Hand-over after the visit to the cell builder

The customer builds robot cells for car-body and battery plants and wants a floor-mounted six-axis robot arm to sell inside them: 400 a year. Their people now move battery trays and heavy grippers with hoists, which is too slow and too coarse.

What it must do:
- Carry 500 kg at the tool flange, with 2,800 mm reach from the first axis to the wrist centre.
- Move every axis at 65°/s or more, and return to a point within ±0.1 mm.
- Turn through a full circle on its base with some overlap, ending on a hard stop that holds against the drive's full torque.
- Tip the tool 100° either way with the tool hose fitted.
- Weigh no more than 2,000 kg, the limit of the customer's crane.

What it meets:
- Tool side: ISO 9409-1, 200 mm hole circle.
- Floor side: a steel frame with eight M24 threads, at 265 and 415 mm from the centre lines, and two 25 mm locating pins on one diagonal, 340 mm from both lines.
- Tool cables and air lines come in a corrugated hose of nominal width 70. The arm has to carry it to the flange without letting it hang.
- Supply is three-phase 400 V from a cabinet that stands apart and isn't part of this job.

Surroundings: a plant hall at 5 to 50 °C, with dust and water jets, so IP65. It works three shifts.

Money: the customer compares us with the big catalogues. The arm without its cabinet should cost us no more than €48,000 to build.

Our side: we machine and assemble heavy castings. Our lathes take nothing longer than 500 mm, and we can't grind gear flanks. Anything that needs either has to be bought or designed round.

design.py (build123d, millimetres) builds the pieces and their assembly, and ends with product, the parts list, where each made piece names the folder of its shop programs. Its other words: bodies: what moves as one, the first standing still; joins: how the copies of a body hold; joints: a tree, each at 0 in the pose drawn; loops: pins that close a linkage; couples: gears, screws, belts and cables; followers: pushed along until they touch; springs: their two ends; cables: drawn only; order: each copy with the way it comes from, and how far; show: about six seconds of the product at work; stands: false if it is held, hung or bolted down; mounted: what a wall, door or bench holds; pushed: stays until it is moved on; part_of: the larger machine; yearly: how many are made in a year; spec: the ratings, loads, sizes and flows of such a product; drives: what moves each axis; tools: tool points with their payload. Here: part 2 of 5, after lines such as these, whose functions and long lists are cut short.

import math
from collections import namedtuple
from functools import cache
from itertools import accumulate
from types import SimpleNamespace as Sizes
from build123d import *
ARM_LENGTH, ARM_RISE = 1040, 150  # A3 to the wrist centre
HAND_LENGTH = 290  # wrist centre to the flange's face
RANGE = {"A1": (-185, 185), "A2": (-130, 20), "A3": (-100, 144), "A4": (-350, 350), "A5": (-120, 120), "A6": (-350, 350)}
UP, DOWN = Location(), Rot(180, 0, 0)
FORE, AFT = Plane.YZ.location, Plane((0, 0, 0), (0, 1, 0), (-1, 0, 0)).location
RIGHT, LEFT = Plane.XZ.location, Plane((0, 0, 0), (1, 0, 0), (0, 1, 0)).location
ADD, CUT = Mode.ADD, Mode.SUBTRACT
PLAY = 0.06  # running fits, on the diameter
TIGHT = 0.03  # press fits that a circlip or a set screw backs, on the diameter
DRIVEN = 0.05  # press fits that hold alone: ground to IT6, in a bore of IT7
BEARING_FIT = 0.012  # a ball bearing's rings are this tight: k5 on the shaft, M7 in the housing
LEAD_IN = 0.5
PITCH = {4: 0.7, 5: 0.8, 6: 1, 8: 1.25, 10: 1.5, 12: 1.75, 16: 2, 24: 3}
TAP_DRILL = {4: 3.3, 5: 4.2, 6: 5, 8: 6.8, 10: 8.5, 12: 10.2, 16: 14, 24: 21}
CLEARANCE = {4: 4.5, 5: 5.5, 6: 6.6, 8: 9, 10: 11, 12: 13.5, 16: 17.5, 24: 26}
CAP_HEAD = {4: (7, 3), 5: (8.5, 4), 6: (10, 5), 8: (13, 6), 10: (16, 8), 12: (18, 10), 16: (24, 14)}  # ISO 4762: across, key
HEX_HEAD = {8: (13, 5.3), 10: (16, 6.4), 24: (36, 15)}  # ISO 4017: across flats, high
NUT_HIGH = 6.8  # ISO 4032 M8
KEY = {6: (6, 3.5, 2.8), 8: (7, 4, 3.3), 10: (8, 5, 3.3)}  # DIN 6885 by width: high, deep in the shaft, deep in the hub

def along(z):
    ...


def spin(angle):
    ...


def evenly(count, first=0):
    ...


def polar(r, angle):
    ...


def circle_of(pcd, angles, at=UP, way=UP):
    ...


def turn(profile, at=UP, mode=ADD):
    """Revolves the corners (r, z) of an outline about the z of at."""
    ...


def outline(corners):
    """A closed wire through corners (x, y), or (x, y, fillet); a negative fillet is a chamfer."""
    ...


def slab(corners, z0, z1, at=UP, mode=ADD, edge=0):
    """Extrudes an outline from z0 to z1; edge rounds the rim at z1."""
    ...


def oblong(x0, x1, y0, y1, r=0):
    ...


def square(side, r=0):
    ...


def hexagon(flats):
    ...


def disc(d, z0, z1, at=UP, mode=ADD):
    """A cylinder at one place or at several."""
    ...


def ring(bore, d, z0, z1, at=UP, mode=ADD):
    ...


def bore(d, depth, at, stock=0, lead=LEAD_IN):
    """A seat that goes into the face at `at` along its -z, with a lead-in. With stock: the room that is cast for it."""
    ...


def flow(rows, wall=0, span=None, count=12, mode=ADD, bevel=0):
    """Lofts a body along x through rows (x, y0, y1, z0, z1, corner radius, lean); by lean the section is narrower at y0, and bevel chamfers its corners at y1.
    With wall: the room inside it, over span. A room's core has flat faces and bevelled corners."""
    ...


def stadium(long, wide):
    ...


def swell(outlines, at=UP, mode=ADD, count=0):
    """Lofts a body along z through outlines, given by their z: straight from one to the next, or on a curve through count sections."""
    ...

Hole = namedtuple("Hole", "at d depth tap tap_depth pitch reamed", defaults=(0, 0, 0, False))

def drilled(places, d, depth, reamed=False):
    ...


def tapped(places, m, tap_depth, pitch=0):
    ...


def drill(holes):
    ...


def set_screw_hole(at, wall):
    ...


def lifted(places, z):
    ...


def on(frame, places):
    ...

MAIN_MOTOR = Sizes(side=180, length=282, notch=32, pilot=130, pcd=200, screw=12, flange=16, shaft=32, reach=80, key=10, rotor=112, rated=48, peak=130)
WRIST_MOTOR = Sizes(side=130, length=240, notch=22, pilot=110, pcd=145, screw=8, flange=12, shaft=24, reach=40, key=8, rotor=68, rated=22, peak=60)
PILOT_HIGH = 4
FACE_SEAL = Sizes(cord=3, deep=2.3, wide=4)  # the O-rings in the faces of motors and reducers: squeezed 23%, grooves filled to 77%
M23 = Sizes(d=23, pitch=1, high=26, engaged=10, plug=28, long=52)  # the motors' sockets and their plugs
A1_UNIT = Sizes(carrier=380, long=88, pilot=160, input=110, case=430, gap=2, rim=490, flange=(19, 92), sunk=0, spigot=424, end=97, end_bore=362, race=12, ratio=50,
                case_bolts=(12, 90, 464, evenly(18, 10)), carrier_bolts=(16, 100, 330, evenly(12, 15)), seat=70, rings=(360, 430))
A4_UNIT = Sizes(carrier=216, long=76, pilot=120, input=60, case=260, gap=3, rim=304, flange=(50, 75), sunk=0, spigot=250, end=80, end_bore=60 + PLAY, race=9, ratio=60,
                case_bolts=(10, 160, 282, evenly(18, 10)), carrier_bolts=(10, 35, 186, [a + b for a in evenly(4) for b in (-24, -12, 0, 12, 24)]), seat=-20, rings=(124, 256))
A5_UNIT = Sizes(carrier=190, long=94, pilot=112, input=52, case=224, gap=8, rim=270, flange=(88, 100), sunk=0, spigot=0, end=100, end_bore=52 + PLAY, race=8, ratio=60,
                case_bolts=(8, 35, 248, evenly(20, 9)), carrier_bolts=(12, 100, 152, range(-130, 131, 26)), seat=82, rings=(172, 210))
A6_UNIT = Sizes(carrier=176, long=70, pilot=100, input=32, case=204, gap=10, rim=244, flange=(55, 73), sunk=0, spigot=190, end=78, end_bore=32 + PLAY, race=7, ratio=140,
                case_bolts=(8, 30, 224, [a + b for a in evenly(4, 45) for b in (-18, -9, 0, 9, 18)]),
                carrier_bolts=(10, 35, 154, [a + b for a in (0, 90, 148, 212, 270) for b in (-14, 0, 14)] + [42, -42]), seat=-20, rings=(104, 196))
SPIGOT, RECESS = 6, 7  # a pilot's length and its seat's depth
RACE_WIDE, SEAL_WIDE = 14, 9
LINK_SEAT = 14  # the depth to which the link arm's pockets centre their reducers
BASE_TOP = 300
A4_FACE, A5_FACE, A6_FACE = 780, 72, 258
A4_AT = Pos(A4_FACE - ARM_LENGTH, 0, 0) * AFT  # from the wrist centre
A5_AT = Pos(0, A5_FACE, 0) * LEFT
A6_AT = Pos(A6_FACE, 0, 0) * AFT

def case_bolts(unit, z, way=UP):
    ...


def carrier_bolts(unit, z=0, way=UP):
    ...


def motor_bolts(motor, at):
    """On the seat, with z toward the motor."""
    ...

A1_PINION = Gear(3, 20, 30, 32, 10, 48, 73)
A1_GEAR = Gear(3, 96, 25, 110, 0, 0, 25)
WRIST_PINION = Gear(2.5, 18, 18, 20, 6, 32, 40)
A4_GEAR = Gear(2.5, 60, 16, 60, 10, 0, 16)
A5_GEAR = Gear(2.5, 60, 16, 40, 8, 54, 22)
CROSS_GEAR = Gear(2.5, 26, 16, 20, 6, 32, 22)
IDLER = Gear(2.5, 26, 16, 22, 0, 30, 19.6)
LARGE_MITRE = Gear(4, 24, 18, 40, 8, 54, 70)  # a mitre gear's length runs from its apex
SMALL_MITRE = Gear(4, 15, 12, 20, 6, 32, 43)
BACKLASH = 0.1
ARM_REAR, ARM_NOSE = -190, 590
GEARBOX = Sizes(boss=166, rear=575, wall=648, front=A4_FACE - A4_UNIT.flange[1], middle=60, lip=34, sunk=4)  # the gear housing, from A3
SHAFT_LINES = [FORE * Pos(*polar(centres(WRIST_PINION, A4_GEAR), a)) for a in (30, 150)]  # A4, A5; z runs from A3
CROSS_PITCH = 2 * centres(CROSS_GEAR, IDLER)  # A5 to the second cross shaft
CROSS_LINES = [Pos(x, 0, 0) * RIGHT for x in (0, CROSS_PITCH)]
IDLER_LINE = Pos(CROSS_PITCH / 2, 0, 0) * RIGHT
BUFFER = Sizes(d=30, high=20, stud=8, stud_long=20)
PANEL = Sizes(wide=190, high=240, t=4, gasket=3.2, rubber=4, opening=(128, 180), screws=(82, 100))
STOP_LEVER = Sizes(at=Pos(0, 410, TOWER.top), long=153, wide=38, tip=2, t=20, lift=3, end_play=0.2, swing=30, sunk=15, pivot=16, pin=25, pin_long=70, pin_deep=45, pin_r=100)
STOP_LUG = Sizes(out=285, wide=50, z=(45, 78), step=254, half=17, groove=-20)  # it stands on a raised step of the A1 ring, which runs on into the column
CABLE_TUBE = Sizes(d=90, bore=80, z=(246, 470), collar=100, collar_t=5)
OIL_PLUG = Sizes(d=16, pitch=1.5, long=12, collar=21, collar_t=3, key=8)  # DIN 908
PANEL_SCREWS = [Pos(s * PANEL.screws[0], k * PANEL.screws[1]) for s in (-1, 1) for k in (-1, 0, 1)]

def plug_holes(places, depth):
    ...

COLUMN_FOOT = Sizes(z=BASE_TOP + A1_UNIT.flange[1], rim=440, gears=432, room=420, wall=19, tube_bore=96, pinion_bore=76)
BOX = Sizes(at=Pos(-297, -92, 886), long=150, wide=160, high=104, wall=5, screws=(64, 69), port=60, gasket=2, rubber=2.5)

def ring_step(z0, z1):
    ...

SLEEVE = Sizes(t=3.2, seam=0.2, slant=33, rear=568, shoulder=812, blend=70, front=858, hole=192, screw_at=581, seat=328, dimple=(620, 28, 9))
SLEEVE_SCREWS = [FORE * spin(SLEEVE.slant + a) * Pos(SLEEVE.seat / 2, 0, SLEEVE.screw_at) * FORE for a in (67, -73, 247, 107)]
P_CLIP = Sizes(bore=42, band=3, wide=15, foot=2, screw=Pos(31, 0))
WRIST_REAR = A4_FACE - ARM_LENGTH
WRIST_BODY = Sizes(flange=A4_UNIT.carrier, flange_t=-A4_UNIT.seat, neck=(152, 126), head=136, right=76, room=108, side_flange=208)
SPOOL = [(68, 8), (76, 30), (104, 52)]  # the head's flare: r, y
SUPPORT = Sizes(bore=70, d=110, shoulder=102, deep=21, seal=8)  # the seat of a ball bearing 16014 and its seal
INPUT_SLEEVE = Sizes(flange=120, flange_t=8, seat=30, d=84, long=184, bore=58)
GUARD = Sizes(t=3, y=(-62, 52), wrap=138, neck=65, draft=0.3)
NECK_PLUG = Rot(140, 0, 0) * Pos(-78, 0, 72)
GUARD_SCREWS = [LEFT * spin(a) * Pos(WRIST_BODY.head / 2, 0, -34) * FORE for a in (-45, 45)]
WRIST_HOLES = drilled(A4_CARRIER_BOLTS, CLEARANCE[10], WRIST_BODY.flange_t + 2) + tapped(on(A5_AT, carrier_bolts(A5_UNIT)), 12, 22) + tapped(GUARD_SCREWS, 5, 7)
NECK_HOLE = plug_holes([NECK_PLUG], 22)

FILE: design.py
def wrist_casting(stock=0):
    s = WRIST_BODY
    with BuildPart() as body:
        front = WRIST_REAR + s.flange_t
        turn([(0, WRIST_REAR - stock), (s.flange / 2, WRIST_REAR - stock), (s.flange / 2, front, -1.5), (s.neck[0] / 2, front, -3), (s.neck[1] / 2, -120, 300), (s.neck[1] / 2, 0), (0, 0)], FORE)
        turn([(0, -s.right - stock), (s.head / 2, -s.right - stock), (*SPOOL[0], 40), (*SPOOL[1], 30), (*SPOOL[2], 3), (s.side_flange / 2, A5_FACE + stock), (0, A5_FACE + stock)], LEFT)
        turn([(0, 0), (14, 0), (19, -18), (0, -18)], NECK_PLUG)
        swell({58: [(-196, -22, 4), (-140, 0, 6), (-196, 22, 4)], 74: [(-188, -10, 2), (-162, 0, 2), (-188, 10, 2)]}, Rot(146, 0, 0))  # for the zeroing gauge of A4
        turn([(0, WRIST_REAR - 9), (s.room / 2 - stock, WRIST_REAR - 9), (s.room / 2 - stock, WRIST_REAR + 46), (s.room / 2 - 1, WRIST_REAR + 46), (s.room / 2 - 1, -30), (0, -30)], FORE, CUT)
        turn([(0, -52), (s.room / 2, -52, -4), (s.room / 2, A5_FACE - 12), (s.room / 2 - stock, A5_FACE - 8), (s.room / 2 - stock, 90), (0, 90)], LEFT, CUT)
        bore(A4_UNIT.pilot, SPIGOT + INPUT_SLEEVE.flange_t, A4_AT, stock)
        bore(A5_UNIT.pilot, RECESS, A5_AT, stock)
        bore(SUPPORT.d - BEARING_FIT, SUPPORT.deep, RIGHT * along(s.right), stock)
        disc(SUPPORT.shoulder, 40, 70, RIGHT, CUT)
    return body.part


def make_wrist_body():
    with BuildPart() as body:
        add(wrist_casting())
        drill(WRIST_HOLES + NECK_HOLE)
    return body.part


FORK = Sizes(right=(80, 125), left=(85, 160), cheek=88, ring=274, front=A6_FACE - A6_UNIT.flange[1], bridge=112, boss=86, gears=72)
CHEEK_ROWS = [(20, 87, 157, -132, 132, 8, 0), (75, 87, 156, -116, 116, 10, 0), (130, 80, 146, -90, 90, 14, 0), (178, 60, 112, -50, 50, 16, 0)]
CARTRIDGE = Sizes(d=70, flange=98, flange_t=8, seat=110, end=46, pcd=84, bore=36, depths=(40, 66), ring=2, groove=(66.8, 98, 100.7))
CARTRIDGE_SCREWS = circle_of(CARTRIDGE.pcd, evenly(4, 45), along(CARTRIDGE.seat))
COVER_SCREWS = [RIGHT * Pos(x, s * z, FORK.right[1]) for x, z in ((-66, 36), (-14, 74), (50, 74), (116, 74), (172, 46)) for s in (-1, 1)]
SWING_PLUG = Rot(-15, 0, 0) * Pos(168, 0, A6_UNIT.rim / 2)  # drains the wrist when A4 is turned over
SWING_HOLES = (tapped(on(A5_AT, case_bolts(A5_UNIT, A5_UNIT.flange[0])), 8, 18) + tapped(on(A6_AT, case_bolts(A6_UNIT, A6_UNIT.flange[1], DOWN)), 8, 15)
               + tapped([a * b for a in CROSS_LINES for b in CARTRIDGE_SCREWS], 6, 15) + tapped(COVER_SCREWS, 6, 15)
               + tapped([IDLER_LINE * along(FORK.right[1])], 12, 21) + plug_holes([SWING_PLUG], 92))


def cheek_outline(inset=0):
    """The right cheek and its cover."""
    rear, front, half = inset - 84, FORK.front - inset, FORK.cheek - inset
    return [(rear, -half, 80 - inset), (front, 4 - half, max(46 - inset, 24)), (front, half - 4, max(46 - inset, 24)), (rear, half, 80 - inset)]


def swing_casting(stock=0):
    f = FORK
    with BuildPart() as fork:
        turn([(0, f.bridge), (80, f.bridge), (A6_UNIT.rim / 2, f.bridge + 40), (A6_UNIT.rim / 2, f.front + stock), (0, f.front + stock)], FORE)
        turn([(0, -30), (f.boss / 2, -30, 20), (f.boss / 2, 90), (0, 90)], CROSS_LINES[1])
        flow(CHEEK_ROWS, count=10)
        for way in (-1, 1):  # room for the wrist body's neck at the ends of the swing
            turn([(0, 0), (67, 0), (67, 125, 300), (80, 240), (0, 240)], Rot(0, way * (180 - RANGE["A5"][1] - 2), 0) * FORE, CUT)
        turn([(0, -f.right[0]), (78, -f.right[0]), (78, 6), (88, 27), (114, 46), (114, f.left[0]), (0, f.left[0])], LEFT, CUT)
        turn([(0, f.left[0]), (f.ring / 2, f.left[0], -4), (f.ring / 2, f.left[1] + stock), (0, f.left[1] + stock)], LEFT)
        slab(cheek_outline(), f.right[1] + stock, f.right[0], RIGHT, edge=6)
        bore(A5_UNIT.case, f.left[1] - f.left[0] + 6, LEFT * along(f.left[1]), stock)
        bore(A6_UNIT.spigot, SPIGOT, FORE * along(f.front), stock)
        disc(f.gears, CROSS_PITCH - 8, f.front + 9, FORE, CUT)
        for line, deep in zip(CROSS_LINES, CARTRIDGE.depths):
            bore(CARTRIDGE.flange + 2, f.right[1] - CARTRIDGE.seat, line * along(f.right[1]), stock)
            bore(CARTRIDGE.d, deep, line * along(CARTRIDGE.seat), stock)
        disc(CARTRIDGE.d - 1, 14, 52, CROSS_LINES[1], CUT)
    return fork.part


def make_swing_housing():
    with BuildPart() as fork:
        add(swing_casting())
        drill(SWING_HOLES)
    return fork.part


COVER = Sizes(top=168, seat=143, room=158, crown={134: 0, 144: 3, 152: 11, 159: 25, 165: 46}, band=(-44, 146, 36))  # crown: how far it is drawn in at each height
COVER_HOLES = drilled(lifted(COVER_SCREWS, COVER.seat - FORK.right[1]), CLEARANCE[6], 22)


def cover_casting(stock=0):
    with BuildPart() as cover:
        slab(cheek_outline(), FORK.right[1] - stock, min(COVER.crown), RIGHT)
        swell({y: cheek_outline(inset) for y, inset in COVER.crown.items()}, RIGHT, count=11)
        x0, x1, half = COVER.band
        slab(oblong(x0, x1, -half, half, 26), COVER.room, COVER.top, RIGHT, edge=3)
        slab(oblong(-40, CROSS_PITCH + 40, -40, 40, 39), 110, 149, RIGHT, CUT)
        slab(oblong(-18, CROSS_PITCH + 18, -18, 18, 17), 140, COVER.room, RIGHT, CUT)
    return cover.part


def make_wrist_cover():
    with BuildPart() as cover:
        add(cover_casting())
        disc(14, 0, 30, [h.at for h in COVER_HOLES], CUT)
        drill(COVER_HOLES)
    return cover.part


# ---------------------------------------------------------------- standard parts
def sleeve_of(bore, d, z0, z1, lead=LEAD_IN):
    """The profile of a bush, with a lead-in on each edge."""
    a, b = bore / 2, d / 2
    return [(a, z0 + lead), (a + lead, z0), (b - lead, z0), (b, z0 + lead), (b, z1 - lead), (b - lead, z1), (a + lead, z1), (a, z1 - lead)]


@cache
def make_cap_screw(m, long):
    head, key = CAP_HEAD[m]
    with BuildPart() as screw:
        turn([(0, -long), (m / 2, -long), (m / 2, 0), (head / 2, 0), (head / 2, m), (0, m)])
        slab(hexagon(key), 0.45 * m, m, mode=CUT)
    return screw.part


@cache
def make_button_screw(m, long):
    head, high, key = {5: (9.5, 2.75, 3), 6: (10.5, 3.3, 4)}[m]
    with BuildPart() as screw:
        turn([(0, -long), (m / 2 - 0.6, -long), (m / 2, 0.6 - long), (m / 2, 0), (head / 2, 0), (head / 2, 0.15 * high), (0.4 * head, 0.6 * high), (0.22 * head, high), (0, high)])
        slab(hexagon(key), 0.4 * high, high, mode=CUT)
    return screw.part


@cache
def make_set_screw():
    with BuildPart() as screw:
        turn([(0, -8), (2.4, -8), (3, -7.4), (3, 0), (0, 0)])
        slab(hexagon(3), -3.1, 0, mode=CUT)
    return screw.part


@cache
def make_hex_bolt(m, long):
    flats, high = HEX_HEAD[m]
    with BuildPart() as bolt:
        slab(hexagon(flats), 0, high)
        turn([(0, 0), (flats / 2, 0), (0.58 * flats, 0.15 * high), (0.58 * flats, 0.85 * high), (flats / 2, high), (0, high)], mode=Mode.INTERSECT)
        turn([(0, -long), (m / 2 - 0.6, -long), (m / 2, 0.6 - long), (m / 2, 0), (0, 0)])
    return bolt.part


@cache
def make_nut():
    with BuildPart() as nut:
        slab(hexagon(HEX_HEAD[8][0]), 0, NUT_HIGH)
        disc(8, 0, NUT_HIGH, mode=CUT)
    return nut.part


@cache
def make_ring(bore, d, wide, lead=0):
    """A washer, a bush, a seal or one ring of a bearing."""
    with BuildPart() as part:
        turn(sleeve_of(bore, d, 0, wide, lead) if lead else oblong(bore / 2, d / 2, 0, wide))
    return part.part


@cache
def make_lip_seal(bore, d, wide):
    a, b = bore / 2, d / 2
    with BuildPart() as seal:
        turn([(a + 1.5, 0), (b, 0), (b, wide), (b - 1.5, wide), (b - 1.5, 2), (a + 2.8, 2), (a + 2.2, 0.8 * wide), (a + 0.6, 0.8 * wide), (a - 0.5, 0.7 * wide), (a - 0.5, 0.45 * wide)])
    return seal.part


@cache
def make_o_ring(bore, cord):
    with BuildPart() as seal:
        turn(oblong(bore / 2, bore / 2 + cord, -cord / 2, cord / 2, -cord / 3))  # the round cord is drawn with eight sides
    return seal.part


@cache
def make_dowel(d, long):
    with BuildPart() as pin:
        turn([(0, 0), (0.4 * d, 0), (d / 2, 0.1 * d), (d / 2, long - 0.1 * d), (0.4 * d, long), (0, long)])
    return pin.part


def key_on(d, wide, z, long, mode=ADD):
    """A parallel key, or its seat, at +x of a shaft; z is its middle."""
    high, deep, _ = KEY[wide]
    slab(stadium(long, wide), d / 2 - deep, d / 2 - deep + high, along(z) * FORE * spin(90), mode)


def keyway(d, wide, z0, z1):
    slab(oblong(0, d / 2 + KEY[wide][2], -wide / 2, wide / 2), z0, z1, mode=CUT)


@cache
def make_key(d, wide, long):
    with BuildPart() as key:
        key_on(d, wide, 0, long)
    return key.part


CENTRE_HOLE = Sizes(r=2, deep=3.5)  # 60 degrees
CIRCLIP = Sizes(groove=19, wide=1.3, t=1.2, back=2.6, lug=4, eye=2)  # DIN 471, 20 x 1.2
TUBE_CLIP = Sizes(groove=37.5, wide=1.85, t=1.75, back=4.4, lug=6, eye=2.5)  # DIN 471, 40 x 1.75
BORE_CLIP = Sizes(groove=49.5, wide=1.85, t=1.75, back=4.4, lug=6.4, eye=2.5)  # DIN 472, 47 x 1.75


def make_circlip(c):
    r = c.groove / 2
    with BuildPart() as clip:
        disc(2 * r + 1.6 * c.back, 0, c.t, Pos(0.2 * c.back, 0))
        slab(oblong(-r - c.lug + 0.8, -0.6 * r, -1.45 * c.lug, 1.45 * c.lug, 1), 0, c.t)
        disc(2 * r, 0, c.t, mode=CUT)
        slab(oblong(-2 * r, 0, -0.45 * c.lug, 0.45 * c.lug), 0, c.t, mode=CUT)
        disc(c.eye, 0, c.t, [Pos(-r - 0.35 * c.lug, s * 0.95 * c.lug) for s in (-1, 1)], CUT)
    return clip.part


def make_bore_circlip():
    c, r = BORE_CLIP, BORE_CLIP.groove / 2
    with BuildPart() as clip:
        disc(2 * r, 0, c.t)
        disc(2 * r - 1.6 * c.back, 0, c.t, Pos(-0.2 * c.back, 0), CUT)
        slab(oblong(-r + 2.2, -r + c.lug + 0.8, -9, 9, 1), 0, c.t)
        slab(oblong(-r, 0, -3, 3), 0, c.t, mode=CUT)
        disc(c.eye, 0, c.t, [Pos(-r + 4.5, s * 6) for s in (-1, 1)], CUT)
    return clip.part


def face_groove(bore, at):
    """The groove of an O-ring, in a face that looks along the z of at."""
    r = (bore + FACE_SEAL.cord) / 2
    ring(2 * r - FACE_SEAL.wide, 2 * r + FACE_SEAL.wide, -FACE_SEAL.deep, 0, at, CUT)


def make_face_ring(bore):
    return make_o_ring(bore, FACE_SEAL.cord)


def make_grommet(port):
    r, wall = port.d / 2, COLUMN_FOOT.wall + 2
    with BuildPart() as grommet:
        turn([(port.bore / 2, 6, -2), (r + 8, 6, -1.5), (r + 8, 0), (r, 0), (r, -wall), (r + 2, -wall), (r - 2, -wall - 5), (port.bore / 2, -wall - 5, -1.5)])
    return grommet.part


def make_p_clip():
    """It lies round y, on z = 0."""
    c = P_CLIP
    with BuildPart() as clip:
        ring(c.bore, c.bore + 2 * c.band, -c.wide / 2, c.wide / 2, along(c.bore / 2 + c.band) * RIGHT)
        slab(oblong(-2, c.screw.position.X + 8, -c.wide / 2 + 0.5, c.wide / 2 - 0.5, 1), 0, c.foot)
        disc(CLEARANCE[6], 0, c.foot, c.screw, CUT)
    return clip.part


SHOULDER_SCREW = Sizes(d=16, m=12, thread=18, head=24, high=10, key=8)  # ISO 7379


@cache
def make_shoulder_screw(long):
    s = SHOULDER_SCREW
    with BuildPart() as screw:
        turn([(0, -s.thread), (s.m / 2 - 1, -s.thread), (s.m / 2, 1 - s.thread), (s.m / 2, 0), (s.d / 2, 0), (s.d / 2, long), (s.head / 2, long),
              (s.head / 2, long + s.high - 1), (s.head / 2 - 1, long + s.high), (0, long + s.high)])
        slab(hexagon(s.key), long + 3.4, long + s.high, mode=CUT)
    return screw.part


@cache
def make_screw_plug():
    p = OIL_PLUG
    with BuildPart() as plug:
        turn([(0, -p.long), (p.d / 2 - 1, -p.long), (p.d / 2, 1 - p.long), (p.d / 2, 0), (p.collar / 2, 0), (p.collar / 2, p.collar_t, -0.5), (0, p.collar_t)])
        slab(hexagon(p.key), -4.5, p.collar_t, mode=CUT)
    return plug.part


@cache
def make_buffer():
    b = BUFFER
    with BuildPart() as buffer:
        turn([(0, -b.stud_long), (b.stud / 2, -b.stud_long), (b.stud / 2, 0), (b.d / 2, 0), (b.d / 2, b.high, -2), (0, b.high)])
    return buffer.part


# ---------------------------------------------------------------- motors
def motor_inside(m):
    rear = -m.length
    return Sizes(stator=m.side - 24, journal=m.shaft + 6, bearing=2 * m.shaft + 14, bearings=(-22, rear + 40), bearing_wide=16, core=(rear + 116, -42),
                 brake=(rear + 62, rear + 96), resolver=(rear + 12, rear + 32))


def motor_sockets(m):
    """The ends of the power socket and of the resolver socket."""
    return [Pos(x * m.side, m.side / 2, 68 - m.length) * LEFT * along(M23.high) for x in (-0.14, 0.14)]


def make_motor_housing(m):
    half, n, i, cap = m.side / 2, m.side / 2 - m.notch, motor_inside(m), 36 - m.length
    fluted = [(*tuple((spin(a) * Pos(x, y)).position)[:2], r) for a in evenly(4) for x, y, r in ((half, -n, 3), (half, n, 3), (n, n, 0.36 * m.notch))]
    with BuildPart() as housing:
        slab(square(m.side, 10), -m.flange, 0)
        disc(m.pilot - 2 * PLAY, 0, PILOT_HIGH)
        slab(fluted, cap, -m.flange)
        slab([(*tuple((spin(a) * Pos(half - 6, s * (n - 16))).position)[:2], 10) for a in evenly(4) for s in (-1, 1)], cap, 4 - m.length, edge=5)
        disc(9, -m.length, 8 - m.length, circle_of(m.side - 44, evenly(4, 45)))  # the cap's screws
        for at in motor_sockets(m):
            turn([(0, -M23.high - 1), (14, -M23.high - 1), (14, -20), (M23.d / 2, -20), (M23.d / 2, 0, -0.5), (0, 0)], at)
        face_groove(m.pilot + 4, UP)
        turn([(0, PILOT_HIGH), (m.shaft / 2 + 0.5, PILOT_HIGH), (m.shaft / 2 + 0.5, -4), (i.bearing / 2 - 4, -4), (i.bearing / 2 - 4, -6), (i.bearing / 2, -6), (i.bearing / 2, -24),
              (i.stator / 2, -24), (i.stator / 2, i.brake[0]), (i.bearing / 2, i.brake[0]), (i.bearing / 2, i.resolver[0]), (0, i.resolver[0])], mode=CUT)
        disc(CLEARANCE[m.screw], -m.flange, 0, circle_of(m.pcd, evenly(4, 45)), CUT)
    return housing.part


@cache
def make_motor_plug():
    """Its nut draws it onto the socket's end, which is z = 0; the gland at its tail grips the lead."""
    p, r, tail = M23, M23.plug / 2, M23.long - M23.engaged
    with BuildPart() as plug:
        turn([(p.d / 2, -p.engaged), (r, -p.engaged, -1), (r, 8), (r - 1.5, 8), (r - 1.5, tail - 12), (r - 3, tail - 12), (r - 3, tail, -1.5), (0, tail), (0, 0), (p.d / 2, 0)])
        slab(hexagon(24), tail - 12, tail - 5)
    return plug.part


def make_motor_stator(m):
    i = motor_inside(m)
    (z0, z1), a, b = i.core, m.rotor / 2 + 1, i.stator / 2
    with BuildPart() as stator:  # the stack, and the ends of its winding
        turn([(a, z0), (a + 3, z0), (a + 3, z0 - 16), (b - 5, z0 - 16), (b - 5, z0), (b, z0), (b, z1), (b - 5, z1), (b - 5, z1 + 16), (a + 3, z1 + 16), (a + 3, z1), (a, z1)])
    return stator.part


def make_motor_rotor(m):
    i = motor_inside(m)
    j, end, rear, front = i.journal / 2, (m.shaft + TIGHT) / 2, i.bearings[1] + i.bearing_wide + 0.1, i.bearings[0] - 0.1
    with BuildPart() as rotor:
        turn([(0, i.resolver[0] + 2), (j, i.resolver[0] + 2), (j, rear), (j + 3, rear), (j + 3, i.core[0]), (m.rotor / 2, i.core[0]), (m.rotor / 2, i.core[1]), (j + 3, i.core[1]),
              (j + 3, front), (j, front), (j, -5), (end, -5), (end, m.reach - 1), (end - 1, m.reach), (0, m.reach)])
        key_on(m.shaft, m.key, 0.55 * m.reach, 0.7 * m.reach)
    return rotor.part


def make_motor_brake(m):
    i = motor_inside(m)
    with BuildPart() as brake:
        ring(i.journal + 7, i.stator, *i.brake)
    return brake.part


def make_motor_resolver(m):
    i = motor_inside(m)
    with BuildPart() as resolver:
        ring(i.journal + 1, i.bearing, *i.resolver)
    return resolver.part


def make_motor_bearing(m):
    i = motor_inside(m)
    return make_ring(i.journal + PLAY, i.bearing, i.bearing_wide)


# ---------------------------------------------------------------- reducers
INPUT_COLLAR = Sizes(z=(20, 28), high=4)
CENTRE_GEAR = Sizes(z=100, flange=150, flange_t=11, pcd=132, bore=94, sunk=9)  # on the A1 reducer's input
CENTRE_GEAR_SCREWS = circle_of(CENTRE_GEAR.pcd, evenly(6))
CENTRE_GEAR_HOLES = [Hole(along(CENTRE_GEAR.z) * at, TAP_DRILL[8], 14, 8, CENTRE_GEAR.flange_t, PITCH[8]) for at in CENTRE_GEAR_SCREWS]
A4_GEAR_AT = 674  # from A3


def races(unit):
    return unit.gap + SEAL_WIDE + 1, unit.long - RACE_WIDE


def carrier_holes(unit):
    m, long = unit.carrier_bolts[:2]
    return tapped(carrier_bolts(unit, 0, DOWN), m, long + unit.seat + 4) if unit.seat < 0 else []


def make_reducer_carrier(unit):
    r, hole, (low, high), (c0, c1) = unit.carrier / 2, (unit.input + PLAY) / 2, races(unit), INPUT_COLLAR.z
    rib, groove = r + unit.race - 3, hole + INPUT_COLLAR.high + 0.5
    m = unit.carrier_bolts[0]
    with BuildPart() as carrier:
        turn([(hole + 2, -SPIGOT), (unit.pilot / 2 - 0.5, -SPIGOT), (unit.pilot / 2 - PLAY / 2, 0.5 - SPIGOT), (unit.pilot / 2 - PLAY / 2, 0), (r, 0), (r, low + RACE_WIDE + 0.05), (rib, low + RACE_WIDE + 0.05),
              (rib, high - 0.05), (r, high - 0.05), (r, unit.long), (hole, unit.long), (hole, c1 + 0.1), (groove, c1 + 0.1), (groove, c0 - 0.1), (hole, c0 - 0.1), (hole, 0), (hole + 2, 0)])
        face_groove(unit.rings[0], DOWN)
        if unit.seat > 0:
            disc(CLEARANCE[m], 0, unit.long, carrier_bolts(unit), CUT)
            disc(CAP_HEAD[m][0] + 2, unit.seat, unit.long, carrier_bolts(unit), CUT)
        else:
            drill(carrier_holes(unit))
    return carrier.part


def make_reducer_case(unit):
    (f0, f1), room, m = unit.flange, unit.carrier / 2 + unit.race, unit.case_bolts[0]
    case, spigot = (unit.case - PLAY) / 2, (unit.spigot - PLAY) / 2
    seated = min(unit.end, f1 + LINK_SEAT - 2)
    step = [(spigot - 6, seated), (spigot - 6, unit.end)] if seated < unit.end else []
    end = [*([(spigot, f1), (spigot, seated - 0.5), (spigot - 0.5, seated), *step] if unit.spigot else []), (unit.end_bore / 2, unit.end), (unit.end_bore / 2, unit.long + 1), (room, unit.long + 1)]
    with BuildPart() as housing:
        turn([(room, unit.gap), (case - 1, unit.gap), (case, unit.gap + 1), (case, f0), (unit.rim / 2, f0, -1), (unit.rim / 2, f1, -1), *end])
        disc(CLEARANCE[m], f0, f1, case_bolts(unit, 0), CUT)
        if unit.sunk:
            disc(CAP_HEAD[m][0] + 2, f0 - 1, f0 + unit.sunk, case_bolts(unit, 0), CUT)
        face_groove(unit.rings[1], along(f1))
        if not unit.end_bore:
            disc(14, unit.long, unit.end, circle_of(unit.carrier - 60, evenly(4)), CUT)  # the oil's way to the link arm's plugs
        if unit is A5_UNIT:
            disc(21, unit.long, unit.end, carrier_bolts(unit), CUT)  # the carrier's screws go in here
        if unit is A1_UNIT:
            for a in unit.case_bolts[3]:  # notches between the bolts' lugs
                slab(oblong(226, 260, -19, 19, 8), f0 - 1, f0 + 31, spin(a + 10), CUT)
            ring_step(f0 + 31, f1)
            slab(oblong(238, 260, -9, 9, 6), f0, f1, spin(STOP_LUG.groove), CUT)
            slab([(230, -48), (STOP_LUG.out, -STOP_LUG.wide / 2, 5), (STOP_LUG.out, STOP_LUG.wide / 2, 5), (230, 48)], f0 + 32, STOP_LUG.z[1], edge=3)
            disc(CLEARANCE[m], f0, f1, case_bolts(unit, 0), CUT)
    return housing.part


def make_reducer_race(unit):
    return make_ring(unit.carrier + PLAY, unit.carrier + 2 * unit.race, RACE_WIDE)


def make_reducer_seal(unit):
    return make_lip_seal(unit.carrier, unit.carrier + 2 * unit.race, SEAL_WIDE)


def input_shaft(unit, z0, z1):
    disc(unit.input, z0, z1)
    disc(unit.input + 2 * INPUT_COLLAR.high, *INPUT_COLLAR.z)


def make_a1_input():
    g = CENTRE_GEAR
    with BuildPart() as shaft:
        input_shaft(A1_UNIT, 2, g.z + 12)
        disc(g.flange, g.z - g.flange_t, g.z)
        disc(g.bore, 0, g.z + 12, mode=CUT)
        drill(CENTRE_GEAR_HOLES)
    return shaft.part


def make_motor_input(unit, motor_z):
    """The input of the A2 and A3 reducers, into which the motor's shaft slides."""
    m = MAIN_MOTOR
    with BuildPart() as shaft:
        input_shaft(unit, motor_z + 10, unit.long)
        bore(m.shaft + TIGHT + PLAY, m.reach - 8, along(motor_z + 10) * DOWN)
        keyway(m.shaft, m.key, motor_z, motor_z + m.reach)
    return shaft.part


def make_a4_input():
    seat = A4_FACE - A4_GEAR_AT - A4_GEAR.long
    with BuildPart() as shaft:
        input_shaft(A4_UNIT, 2, seat + A4_GEAR.long)
        disc(70, A4_UNIT.end + 2, seat)
        disc(A4_GEAR.bore + DRIVEN, seat, seat + A4_GEAR.long)
        key_on(A4_GEAR.bore, A4_GEAR.key, seat + A4_GEAR.long / 2, A4_GEAR.long - 2)
        disc(44, 0, 120, mode=CUT)
    return shaft.part


def make_a5_input():
    seat = LARGE_MITRE.long - A5_FACE
    with BuildPart() as shaft:
        input_shaft(A5_UNIT, seat, A5_UNIT.end)
        disc(LARGE_MITRE.bore + BEARING_FIT, seat - 28, seat)
        key_on(LARGE_MITRE.bore, LARGE_MITRE.key, seat - 14, 25)
    return shaft.part


def make_a6_input():
    seat = A6_FACE - CROSS_PITCH - SMALL_MITRE.long
    with BuildPart() as shaft:
        input_shaft(A6_UNIT, 2, seat)
        disc(SMALL_MITRE.bore + BEARING_FIT, seat, seat + 19)
        key_on(SMALL_MITRE.bore, SMALL_MITRE.key, seat + 9, 14)
    return shaft.part


# ---------------------------------------------------------------- gears
def tooth_gap(module, teeth):
    """One flank of a gap that lies on +x, from the root to beyond the tip, as (x, y)."""
    pitch, involute = module * teeth / 2, lambda a: math.tan(a) - a
    base, root = pitch * math.cos(math.radians(20)), pitch - 1.25 * module
    half = (math.pi * module + BACKLASH) / (4 * pitch) - involute(math.radians(20))
    radii = [root + 2.4 * module * k / 6 for k in range(7)]
    return [polar(r, math.degrees(half + involute(math.acos(min(base / r, 1))))) for r in radii]


def gap_wire(flank):
    mirrored = [(x, -y) for x, y in flank]
    return Wire([Edge.make_spline([Vector(*p) for p in flank]), Edge.make_line(flank[-1], mirrored[-1]),
                 Edge.make_spline([Vector(*p) for p in mirrored]), Edge.make_line(mirrored[0], flank[0])])


def gear_blank(g):
    """The teeth start at z = 0, and the hub follows; the idler has a hub on each side."""
    tip, r, c = g.module * (g.teeth + 2) / 2, g.bore / 2, LEAD_IN
    z0 = (g.face - g.long) / 2 if g is IDLER else 0
    z1 = z0 + g.long
    before = [(g.hub / 2, z0), (g.hub / 2, 0)] if z0 else []
    after = [(g.hub / 2, g.face), (g.hub / 2, z1)] if g.hub else []
    return [(r, z0 + c), (r + c, z0), *before, (tip - c, 0), (tip, c), (tip, g.face - c), (tip - c, g.face), *after, (r + c, z1), (r, z1 - c)]


A1_PINION_HOLE = set_screw_hole(Pos(0, A1_PINION.hub / 2, 52) * LEFT, (A1_PINION.hub - A1_PINION.bore) / 2)


@cache
def make_spur_gear(g):
    with BuildPart() as gear:
        turn(gear_blank(g))
        gap = Solid.extrude(Face(gap_wire(tooth_gap(g.module, g.teeth))), (0, 0, g.face))
        add([spin(a) * gap for a in evenly(g.teeth, 180 / g.teeth)], mode=CUT)
        if g.key:
            keyway(g.bore, g.key, 0, g.long)
        if g is A1_PINION:
            drill(A1_PINION_HOLE)
        if g is A1_GEAR:
            disc(CLEARANCE[8], 0, g.long, CENTRE_GEAR_SCREWS, CUT)
            disc(15, g.long - CENTRE_GEAR.sunk, g.long, CENTRE_GEAR_SCREWS, CUT)
    return gear.part


def make_centre_gear():
    return make_spur_gear(A1_GEAR)


def make_a1_pinion():
    return make_spur_gear(A1_PINION)


def make_wrist_pinion():
    return make_spur_gear(WRIST_PINION)


def make_a4_gear():
    return make_spur_gear(A4_GEAR)

def make_a5_gear():
    return make_spur_gear(A5_GEAR)


def make_cross_gear():
    return make_spur_gear(CROSS_GEAR)


def make_idler():
    return make_spur_gear(IDLER)


def mitre_front(g):
    """From the apex to the face at the teeth's inner end."""
    return round((g.module * g.teeth / 2 + 0.9 * g.module) * (1 - g.face / (g.module * g.teeth / math.sqrt(2))))


@cache
def make_mitre_gear(g):
    """The apex is the origin; the teeth are those of the back cone's spur gear, drawn to the apex."""
    pitch, rise = g.module * g.teeth / 2, g.module / math.sqrt(2)
    cone = pitch * math.sqrt(2)
    inner, front, back = 1 - g.face / cone, mitre_front(g), pitch + 1.7 * rise
    tip, seat = Vector(pitch + rise, pitch - rise), (g.bore - TIGHT) / 2  # the bore is ground to P7
    with BuildPart() as gear:
        turn([(seat, front), (2 * pitch * inner - front, front), tuple(tip * inner)[:2], tuple(tip)[:2], (2 * pitch - back, back), (g.hub / 2, back),
              (g.hub / 2, g.long - 2), (g.hub / 2 - 2, g.long), (seat, g.long)])
        flank = tooth_gap(g.module, g.teeth * math.sqrt(2))
        ends = [Rot(0, 45, 0) * Pos(-cone * k, 0, cone * k) * gap_wire([(x * k, (y + 0.1) * k) for x, y in flank]) for k in (inner - 0.1, 1.04)]
        gap = Solid.make_loft(ends)
        add([spin(a) * gap for a in evenly(g.teeth, 180 / g.teeth)], mode=CUT)
        keyway(g.bore, g.key, front, g.long)
    return gear.part


# ---------------------------------------------------------------- the wrist's drive
BEARINGS = {"6004": (20, 27, 42, 12), "6005": (25, 32, 47, 12), "6008": (40, 52, 68, 15), "16014": (70, 83, 110, 13)}  # bore, over the inner ring, outside, width
NEEDLES = {"HK1616": (16, 22, 16), "HK2016": (20, 26, 16)}
HEXAGON = Sizes(flats=17, play=0.06, end_play=0.7, pilot=17.5, deep=22, room=5)
COUPLING = Sizes(d=40, long=60, lift=5, bore_deep=37, relief=(32, 4))
COUPLING_HOLE = set_screw_hole(Pos(0, COUPLING.d / 2, 16) * LEFT, (COUPLING.d - WRIST_MOTOR.shaft) / 2)
DISTANCE_RING = Sizes(d=27, bore=20.1, t=3)
PINION_SPACER = 9
THRUST_WASHER = (20.2, 36, 3)
THRUST_BEARING = (20.1, 35, 4)  # AXK 2035 between two AS 2035: it takes the thrust of the central shaft's mitre gear
PINION_AT = GEARBOX.wall + DISTANCE_RING.t
PINION_CLIP_AT = PINION_AT - PINION_SPACER  # the two bearings end here
PINION_SEAL = Sizes(d=42, wide=7, room=9)
PINION_SHAFT = Sizes(head=32, rear=596, shoulder=PINION_CLIP_AT - 2 * BEARINGS["6005"][3], groove=PINION_AT + WRIST_PINION.long, front=695, key=20)
DRIVE_SHAFT = (ARM_REAR + WRIST_MOTOR.reach + HEXAGON.end_play, PINION_SHAFT.rear + HEXAGON.deep - HEXAGON.end_play)
A5_TUBE = Sizes(d=40, waist=42, bore=24, rear=646, gear=646 + A5_GEAR.long, shoulder=A4_FACE + SPIGOT, front=ARM_LENGTH - SMALL_MITRE.long - THRUST_BEARING[2], key=20)
TUBE_CLIP_AT = A5_TUBE.shoulder + BEARINGS["6008"][3]  # the rear bearing locates the tube both ways
# Behind the mitre gear's seat the shaft is thinner, for the gears that are pressed onto the A5 tube close its needle bearings.
CENTRAL_SHAFT = Sizes(d=20 + BEARING_FIT, journal=19.98, seat=ARM_LENGTH - SMALL_MITRE.long, rear=GEARBOX.rear + WRIST_MOTOR.reach + 2, flats_to=640,
                      grooves=(A5_TUBE.rear - THRUST_WASHER[2] - 0.2, ARM_LENGTH - mitre_front(SMALL_MITRE)), front=ARM_LENGTH - 20)
CROSS_SHAFT = Sizes(d=20, z=(20, 147), gear=CARTRIDGE.seat + CARTRIDGE.flange_t + DISTANCE_RING.t, keys=(14, 20))
MITRE_KEY_AT = (mitre_front(SMALL_MITRE) + SMALL_MITRE.long) / 2
TUBE_KEYS_AT = (A5_TUBE.rear + A5_GEAR.long / 2, A5_TUBE.front - 12)
GEARBOX_PLUG = Pos(A4_UNIT.rim / 2, 0, 676) * FORE  # the wrist is one room of oil, which is filled here with the arm hanging down
GEARBOX_HOLES = (drilled(circle_of(*A4_UNIT.case_bolts[2:], along(GEARBOX.front)), CLEARANCE[10], GEARBOX.front - ARM_NOSE + 1)
                 + tapped(motor_bolts(WRIST_MOTOR, along(GEARBOX.rear)), 8, 21) + plug_holes([GEARBOX_PLUG], 32))
GEARBOX_BORES = [FORE.inverse() * line for line in SHAFT_LINES]


def ball_row(name, play=0):
    """Where the two rings meet: the balls are drawn as a ridge on the inner one."""
    _, over, _, wide = BEARINGS[name]
    r = over / 2 + play
    return [(r, 0), (r, 0.3 * wide - play), (r + 1, 0.3 * wide - play), (r + 1, 0.7 * wide + play), (r, 0.7 * wide + play), (r, wide)]


@cache
def make_bearing_inner(name):
    bore, _, _, wide = BEARINGS[name]
    with BuildPart() as inner:
        turn([(bore / 2, 0), *ball_row(name), (bore / 2, wide)])
    return inner.part


@cache
def make_bearing_outer(name):
    _, _, outside, wide = BEARINGS[name]
    with BuildPart() as outer:
        turn([(outside / 2, 0), *ball_row(name, 0.1), (outside / 2, wide)])
    return outer.part


def make_needle_bearing(name):
    bore, outside, wide = NEEDLES[name]
    return make_ring(bore + PLAY, outside + TIGHT, wide, 0.3)  # a drawn cup is made oversize, and takes its size from the bore


def groove(d, z0, clip=CIRCLIP):
    """A circlip's groove, as corners of a shaft's profile."""
    return [(d / 2, z0), (clip.groove / 2, z0), (clip.groove / 2, z0 + clip.wide), (d / 2, z0 + clip.wide)]


def gear_housing_profile(stock=0):
    g, r, c = GEARBOX, (A4_UNIT.rim - 3 * PLAY) / 2 + stock, LEAD_IN
    rear, shoulder, wall, front, spigot, pilot = g.rear - stock, ARM_NOSE - stock, g.wall + stock, g.front + stock, A4_UNIT.spigot / 2 - stock, WRIST_MOTOR.pilot / 2 - stock
    return [(g.middle / 2, rear + RECESS), (pilot, rear + RECESS), (pilot, rear + c), (pilot + c, rear), (g.boss / 2, rear), (g.boss / 2, shoulder), (r - 1, shoulder), (r, shoulder + 1),
            (r, front), (spigot + c, front), (spigot, front - c), (spigot, wall), (g.middle / 2, wall)]


def gearbox_casting(stock=0):
    g = GEARBOX
    with BuildPart() as housing:
        turn(gear_housing_profile(stock))
        for at in GEARBOX_BORES:
            bore(BEARINGS["6005"][2] - BEARING_FIT, g.wall - PINION_SHAFT.shoulder, at * along(g.wall), stock)
            bore(PINION_SEAL.d, PINION_SEAL.room, at * along(PINION_SHAFT.shoulder), stock)
            disc(g.lip - 2 * stock, g.rear, g.wall, at, CUT)
    return housing.part


def make_gear_housing():
    with BuildPart() as housing:
        add(gearbox_casting())
        disc(BORE_CLIP.groove, 0, BORE_CLIP.wide, lifted(GEARBOX_BORES, PINION_CLIP_AT), CUT)
        drill(GEARBOX_HOLES)
    return housing.part


def coupling_profile():
    c, r, (relief, wide) = COUPLING, WRIST_MOTOR.shaft / 2, COUPLING.relief
    return [(r, 0.5), (r + 0.5, 0), (c.d / 2 - 1, 0), (c.d / 2, 1), (c.d / 2, c.long - 1), (c.d / 2 - 1, c.long), (11, c.long), (HEXAGON.pilot / 2, c.long - 2.25),
            (HEXAGON.pilot / 2, c.bore_deep), (relief / 2, c.bore_deep), (relief / 2, c.bore_deep - wide), (r, c.bore_deep - wide)]


def make_coupling():
    with BuildPart() as coupling:
        turn(coupling_profile())
        keyway(WRIST_MOTOR.shaft, WRIST_MOTOR.key, 0, COUPLING.bore_deep - 1)
        slab(hexagon(HEXAGON.flats + HEXAGON.play), COUPLING.bore_deep - 1, COUPLING.long, mode=CUT)
        drill(COUPLING_HOLE)
    return coupling.part


def make_drive_shaft():
    with BuildPart() as shaft:
        slab(hexagon(HEXAGON.flats), *DRIVE_SHAFT)
    return shaft.part


def pinion_shaft_profile():
    s, seat, d, floor = PINION_SHAFT, (BEARINGS["6005"][0] + BEARING_FIT) / 2, WRIST_PINION.bore + TIGHT, PINION_SHAFT.rear + HEXAGON.deep + HEXAGON.room
    return [(0, floor + 0.3 * HEXAGON.pilot), (HEXAGON.pilot / 2, floor), (HEXAGON.pilot / 2, s.rear + 2.25), (11, s.rear), (s.head / 2 - 1, s.rear), (s.head / 2, s.rear + 1),
            (s.head / 2, s.shoulder - 1), (s.head / 2 - 1, s.shoulder), (seat, s.shoulder), (seat, PINION_CLIP_AT - 0.8), (seat - 0.5, PINION_CLIP_AT - 0.3), (d / 2, PINION_CLIP_AT - 0.3), *groove(d, s.groove),
            (d / 2, s.front - 1), (d / 2 - 1, s.front), (CENTRE_HOLE.r, s.front), (0, s.front - CENTRE_HOLE.deep)]


def make_pinion_shaft():
    s = PINION_SHAFT
    with BuildPart() as shaft:
        turn(pinion_shaft_profile())
        slab(hexagon(HEXAGON.flats + HEXAGON.play), s.rear, s.rear + HEXAGON.deep, mode=CUT)
        key_on(WRIST_PINION.bore, WRIST_PINION.key, PINION_AT + WRIST_PINION.long / 2, s.key, CUT)
    return shaft.part


def distance_ring_profile(t):
    a, b = DISTANCE_RING.bore / 2, DISTANCE_RING.d / 2
    return [(a, 0), (b, 0), (b, t - 0.3), (b - 0.3, t), (a + 0.3, t), (a, t - 0.3)]


def make_distance_ring():
    with BuildPart() as spacer:
        turn(distance_ring_profile(DISTANCE_RING.t))
    return spacer.part


def make_pinion_spacer():
    with BuildPart() as spacer:
        turn(distance_ring_profile(PINION_SPACER))
    return spacer.part


def a5_tube_profile():
    t, r, (_, seat, wide) = A5_TUBE, (A5_TUBE.d + BEARING_FIT) / 2, NEEDLES["HK2016"]
    rear = (t.d + DRIVEN) / 2
    return [(seat / 2 + 0.5, t.rear), (rear - 1, t.rear), (rear, t.rear + 1), (rear, t.gear), (t.waist / 2, t.gear), (t.waist / 2, t.shoulder), (r, t.shoulder),
            *groove(2 * r, TUBE_CLIP_AT, TUBE_CLIP), (r, t.front - 1), (r - 1, t.front),
            (seat / 2 + 0.5, t.front), (seat / 2, t.front - 0.5), (seat / 2, t.front - wide - 1), (t.bore / 2, t.front - wide - 1),
            (t.bore / 2, t.rear + wide + 1), (seat / 2, t.rear + wide + 1), (seat / 2, t.rear + 0.5)]


def make_a5_tube():
    with BuildPart() as tube:
        turn(a5_tube_profile())
        for z in TUBE_KEYS_AT:
            key_on(A5_TUBE.d, A5_GEAR.key, z, A5_TUBE.key, CUT)
    return tube.part


def central_shaft_profile():
    s, r = CENTRAL_SHAFT, CENTRAL_SHAFT.journal / 2
    return [(0, s.rear), (r - 2, s.rear), (r, s.rear + 2), *groove(s.journal, s.grooves[0] - CIRCLIP.wide), (r, s.seat), (s.d / 2, s.seat),
            *groove(s.d, s.grooves[1]), (s.d / 2, s.front - 1), (s.d / 2 - 1, s.front), (0, s.front)]


def make_central_shaft():
    s = CENTRAL_SHAFT
    with BuildPart() as shaft:
        turn(central_shaft_profile())
        for a in evenly(6, 30):
            slab(oblong(HEXAGON.flats / 2, s.d, -s.d, s.d), s.rear, s.flats_to + 0.3, spin(a), CUT)
        key_on(SMALL_MITRE.bore, SMALL_MITRE.key, ARM_LENGTH - MITRE_KEY_AT, CROSS_SHAFT.keys[0], CUT)
    return shaft.part


def input_cartridge_profile():
    s, (_, _, outside, wide) = INPUT_SLEEVE, BEARINGS["6008"]
    seat, fit = outside - BEARING_FIT, (WRIST_BODY.room + DRIVEN) / 2
    return [(seat / 2 + 0.5, 0), (s.flange / 2 - 0.1, 0), (s.flange / 2 - 0.1, s.flange_t), (fit, s.flange_t), (fit, s.flange_t + s.seat - 1), (fit - 1, s.flange_t + s.seat),
            (s.d / 2, s.flange_t + s.seat), (s.d / 2, s.long - 1), (s.d / 2 - 1, s.long), (seat / 2 + 0.5, s.long), (seat / 2, s.long - 0.5), (seat / 2, s.long - wide),
            (s.bore / 2, s.long - wide), (s.bore / 2, wide), (seat / 2, wide), (seat / 2, 0.5)]


def make_input_cartridge():
    with BuildPart() as cartridge:
        turn(input_cartridge_profile())
    return cartridge.part


def cross_cartridge_profile():
    c, (_, _, outside, wide), (floor, g0, g1) = CARTRIDGE, BEARINGS["6004"], CARTRIDGE.groove
    seat, top, r = outside - BEARING_FIT, c.seat + c.flange_t, (c.d - PLAY) / 2
    return [(seat / 2 + 0.5, c.end), (r - 1.5, c.end), (r, c.end + 1.5), (r, g0), (floor / 2, g0), (floor / 2, g1), (r, g1),
            (r, c.seat), (c.flange / 2, c.seat), (c.flange / 2, top - 0.5), (c.flange / 2 - 0.5, top), (seat / 2 + 0.5, top),
            (seat / 2, top - 0.5), (seat / 2, top - wide), (c.bore / 2, top - wide), (c.bore / 2, c.end + wide), (seat / 2, c.end + wide), (seat / 2, c.end + 0.5)]


CARTRIDGE_HOLES = drilled(lifted(CARTRIDGE_SCREWS, CARTRIDGE.flange_t), CLEARANCE[6], CARTRIDGE.flange_t + 1)


def make_cross_cartridge():
    with BuildPart() as cartridge:
        turn(cross_cartridge_profile())
        drill(CARTRIDGE_HOLES)
    return cartridge.part


CROSS_KEYS_AT = (MITRE_KEY_AT, CROSS_SHAFT.gear + CROSS_GEAR.long / 2)


def cross_shaft_profile():
    (z0, z1), d = CROSS_SHAFT.z, CROSS_SHAFT.d + BEARING_FIT
    return [(0, z0), (d / 2 - 1, z0), (d / 2, z0 + 1), *groove(d, mitre_front(SMALL_MITRE) - CIRCLIP.wide), *groove(d, CROSS_SHAFT.gear + CROSS_GEAR.long), (d / 2, z1 - 1), (d / 2 - 1, z1), (0, z1)]


def make_cross_shaft():
    with BuildPart() as shaft:
        turn(cross_shaft_profile())
        for z, long in zip(CROSS_KEYS_AT, CROSS_SHAFT.keys):
            key_on(CROSS_SHAFT.d, CROSS_GEAR.key, z, long, CUT)
    return shaft.part


# ---------------------------------------------------------------- the wrist's outside
A5_CAP = Sizes(t=8, dome=226, high=23, room=(196, 14))
A5_CAP_HOLES = drilled(case_bolts(A5_UNIT, A5_CAP.t), CLEARANCE[8], A5_CAP.t + 1)
# The face is that of ISO 9409-1-200: eleven M12 and a 12 H7 dowel hole on a circle of 200, and a pilot of 125 H7. z runs from the A6 carrier.
FLANGE = Sizes(d=250, t=HAND_LENGTH - A6_FACE, rim=8, neck=220, skirt=(208, 15), pcd=200, pilot=(125, 8), groove=(136, 174), floor=-A6_UNIT.seat)
FLANGE_SCREWS = carrier_bolts(A6_UNIT, FLANGE.floor)
FLANGE_HOLES = (drilled(FLANGE_SCREWS, CLEARANCE[10], FLANGE.floor + 1) + tapped(circle_of(FLANGE.pcd, evenly(12, 90)[1:], along(FLANGE.t)), 12, 20)
                + drilled(circle_of(FLANGE.pcd, [90], along(FLANGE.t)), 12, 16, reamed=True))


def a5_cap_profile():
    c, r = A5_CAP, A5_UNIT.rim / 2
    return [(0, c.room[1]), (c.room[0] / 2 - 6, c.room[1]), (c.room[0] / 2, 0), (r, 0), (r, c.t, -1.5), (c.dome / 2, c.t), (c.dome / 2 - 2, c.high, 8), (0, c.high)]


def make_a5_cap():
    with BuildPart() as cap:
        turn(a5_cap_profile())
        drill(A5_CAP_HOLES)
    return cap.part


def tool_flange_profile():
    f, (skirt, down), (pilot, deep), (g0, g1) = FLANGE, FLANGE.skirt, FLANGE.pilot, FLANGE.groove
    return [(0, RECESS), (A6_UNIT.pilot / 2, RECESS), (A6_UNIT.pilot / 2, 0.5), (A6_UNIT.pilot / 2 + 0.5, 0), (skirt / 2, 0), (skirt / 2, -down), (f.neck / 2 - 1, -down), (f.neck / 2, 1 - down),
            (f.neck / 2, f.rim), (f.d / 2 - 1, f.rim), (f.d / 2, f.rim + 1), (f.d / 2, f.t - 2), (f.d / 2 - 2, f.t), (g1 / 2, f.t), (g1 / 2, f.floor), (g0 / 2, f.floor), (g0 / 2, f.t),
            (pilot / 2 + 1, f.t), (pilot / 2, f.t - 1), (pilot / 2, f.t - deep), (0, f.t - deep)]


def make_tool_flange():
    with BuildPart() as flange:
        turn(tool_flange_profile())
        drill(FLANGE_HOLES)
    return flange.part


def guard_outside():
    rim, t = SPOOL[2][0] + 1 + GUARD.t, GUARD.t
    return [(rim, GUARD.y[1]), (rim, SPOOL[2][1] - 3), (SPOOL[1][0] + 3.5, SPOOL[1][1] - 5, 28), (WRIST_BODY.head / 2 + t, SPOOL[0][1] - 4, 36), (WRIST_BODY.head / 2 + t, GUARD.y[0])]


def guard_at(side):
    """On the wrist body; the two halves meet at its front."""
    return LEFT * spin(side * (GUARD.wrap / 2 + 0.1))


def guard_hole(side):
    return drilled([guard_at(side).inverse() * GUARD_SCREWS[side > 0] * along(GUARD.t + 0.5)], CLEARANCE[5], GUARD.t + 2)


def guard_moulding(side):
    """A shell that lies on the spool of the wrist body's head, from its front round to the neck; z is the A5 axis."""
    r, (y0, y1), body = WRIST_BODY.head / 2, GUARD.y, guard_at(side).inverse() * LEFT
    inside = [(r, y0 + GUARD.draft), (r, 0), (SPOOL[0][0] + 1.5, SPOOL[0][1] - 1), (SPOOL[1][0] + 1, SPOOL[1][1] - 3), (SPOOL[2][0] + 1, SPOOL[2][1] - 1.5), (SPOOL[2][0] + 1, y1 - GUARD.draft)]
    with BuildPart() as guard:
        revolve(spin(-GUARD.wrap / 2) * RIGHT * Face(outline(inside + guard_outside())), Axis.Z, GUARD.wrap)
        disc(2 * GUARD.neck, 0, 200, body * AFT, CUT)
        slab([(-14, y0 - 1), (-14, -10), (-80, y1 - 8), (-120, y1 - 3), (-120, y0 - 1)], -200, 200, body * RIGHT, CUT)
    return guard.part


def guard_half(side):
    with BuildPart() as guard:
        add(guard_moulding(side))
        drill(guard_hole(side))
    return guard.part


def make_wrist_guard():
    return guard_half(1)


def make_upper_guard():
    return guard_half(-1)


SLEEVE_HOLES = [spin(-SLEEVE.slant) * FORE.inverse() * at * along(SLEEVE.t) for at in SLEEVE_SCREWS[:2]]


def sleeve_body(t, z0, mode=ADD):
    """All that the sleeve holds, from z0 on."""
    s, r, (at, dimple, deep) = SLEEVE, SLEEVE.seat / 2, SLEEVE.dimple
    slope = math.atan2(r - s.hole / 2, s.front - s.shoulder)
    with BuildPart(mode=Mode.PRIVATE) as body:
        turn([(0, z0), (r + t, z0), (r + t, s.shoulder + t * math.tan(slope / 2), s.blend + t), (s.hole / 2 + t / math.cos(slope), s.front), (0, s.front)])
        disc(2 * (dimple + s.t - t), -100, 100, spin(-s.slant) * Pos(r + s.t + dimple - deep, 0, at) * RIGHT, CUT)
    add(body.part, mode=mode)


def make_sleeve_half():
    with BuildPart() as half:
        sleeve_body(SLEEVE.t, SLEEVE.rear)
        sleeve_body(0, SLEEVE.rear, CUT)
        slab(oblong(-SLEEVE.seat, SLEEVE.seam / 2, -SLEEVE.seat, SLEEVE.seat), SLEEVE.rear, SLEEVE.front, mode=CUT)
        disc(CLEARANCE[6], -8, 2, SLEEVE_HOLES, CUT)
    return half.part


# ---------------------------------------------------------------- the base's fittings and the resolver box
HEAVY_PLUG = Sizes(long=140, wide=43, t=4, screws=(65, 16), cutout=(108, 35), at=(Pos(0, -58), Pos(0, -4)))  # the bulkhead housing of size 24 B
DATA_PLUG = Sizes(side=36, t=4, screws=(14, 14), cutout=22, at=Pos(0, 56))


def plug_screws(plug):
    return [Pos(a * plug.screws[0], b * plug.screws[1]) for a in (-1, 1) for b in (-1, 1)]


PLUG_SCREWS = [at * screw for at in HEAVY_PLUG.at for screw in plug_screws(HEAVY_PLUG)] + on(DATA_PLUG.at, plug_screws(DATA_PLUG))
PANEL_HOLES = [Hole(at, TAP_DRILL[4], PANEL.t + 5, 4, PANEL.t + 3, PITCH[4]) for at in lifted(PLUG_SCREWS, PANEL.t)]


PANEL_OUTLINE = oblong(-PANEL.wide / 2, PANEL.wide / 2, -PANEL.high / 2, PANEL.high / 2, 8)
GASKET_WINDOW = oblong(-PANEL.opening[0] / 2 - 8, PANEL.opening[0] / 2 + 8, -PANEL.opening[1] / 2, PANEL.opening[1] / 2, 12)


def panel_blank():
    (long, wide), t = HEAVY_PLUG.cutout, PANEL.t
    with BuildPart() as panel:
        slab(PANEL_OUTLINE, 0, t)
        disc(CLEARANCE[6], 0, t, PANEL_SCREWS, CUT)
        disc(DATA_PLUG.cutout, 0, t, DATA_PLUG.at, CUT)
        for at in HEAVY_PLUG.at:
            slab(oblong(-long / 2, long / 2, -wide / 2, wide / 2, 3), 0, t, at, CUT)
    return panel.part


def make_connector_panel():
    with BuildPart() as panel:
        add(panel_blank())
        drill(PANEL_HOLES)
    return panel.part


def make_panel_gasket():
    with BuildPart() as gasket:
        slab(PANEL_OUTLINE, 0, PANEL.rubber)
        slab(GASKET_WINDOW, 0, PANEL.rubber, mode=CUT)
        disc(CLEARANCE[6], 0, PANEL.rubber, PANEL_SCREWS, CUT)
    return gasket.part


def make_heavy_socket():
    p, (long, wide) = HEAVY_PLUG, HEAVY_PLUG.cutout
    with BuildPart() as socket:
        slab(oblong(-p.long / 2, p.long / 2, -p.wide / 2, p.wide / 2, 4), 0, p.t)
        slab(oblong(-60, 60, -p.wide / 2, p.wide / 2, 5), p.t, 27, edge=1)
        slab(oblong(-54, 54, -17, 17, 3), 12, 27, mode=CUT)
        slab(oblong(1 - long / 2, long / 2 - 1, 1 - wide / 2, wide / 2 - 1, 3), -22, 0)
        slab(oblong(-8, 8, -17, 17), 12, 22, Pos(-44, 0))  # keys the plug
        disc(CLEARANCE[4], 0, p.t, plug_screws(p), CUT)
    return socket.part


def make_data_socket():
    p = DATA_PLUG
    with BuildPart() as socket:
        slab(square(p.side, 3), 0, p.t)
        turn([(0, -18), (p.cutout / 2 - 1, -18), (p.cutout / 2 - 1, p.t), (11.5, p.t), (11.5, 24), (9, 24), (9, 10), (0, 10)])
        disc(CLEARANCE[4], 0, p.t, plug_screws(p), CUT)
    return socket.part


def cable_tube_profile():
    t, seat = CABLE_TUBE, BASE_TOP - RECESS
    (z0, z1), r, a = t.z, (t.d + DRIVEN) / 2, t.bore / 2
    return [(a, z0 + 2), (a + 2, z0), (r - 1, z0), (r, z0 + 1), (r, seat), (t.collar / 2, seat), (t.collar / 2, seat + t.collar_t), (t.d / 2, seat + t.collar_t),
            (t.d / 2, z1 - 1.5), (t.d / 2 - 1.5, z1), (a + 2, z1), (a, z1 - 2)]


def make_cable_tube():
    with BuildPart() as tube:
        turn(cable_tube_profile())
    return tube.part


LEVER_HOLES = drilled([along(STOP_LEVER.t)], STOP_LEVER.pivot + 0.25, STOP_LEVER.t + 1)


def lever_blank():
    s, w = STOP_LEVER, STOP_LEVER.wide / 2
    with BuildPart() as lever:
        slab([(-w, -s.long, s.tip), (w, -s.long, s.tip), (w, -40, 40), (22, -14, 20), (22, 22, 22), (-22, 22, 22), (-22, -14, 20), (-w, -40, 40)], 0, s.t)
    return lever.part


def make_stop_lever():
    with BuildPart() as lever:
        add(lever_blank())
        drill(LEVER_HOLES)
    return lever.part


HOOD_SEAT, HOOD_WELL = 12, 12  # the screws' heads lie at the foot of a cored well in each corner
HOOD_OUTLINE = oblong(-BOX.long / 2, BOX.long / 2, -BOX.wide / 2, BOX.wide / 2, 4)
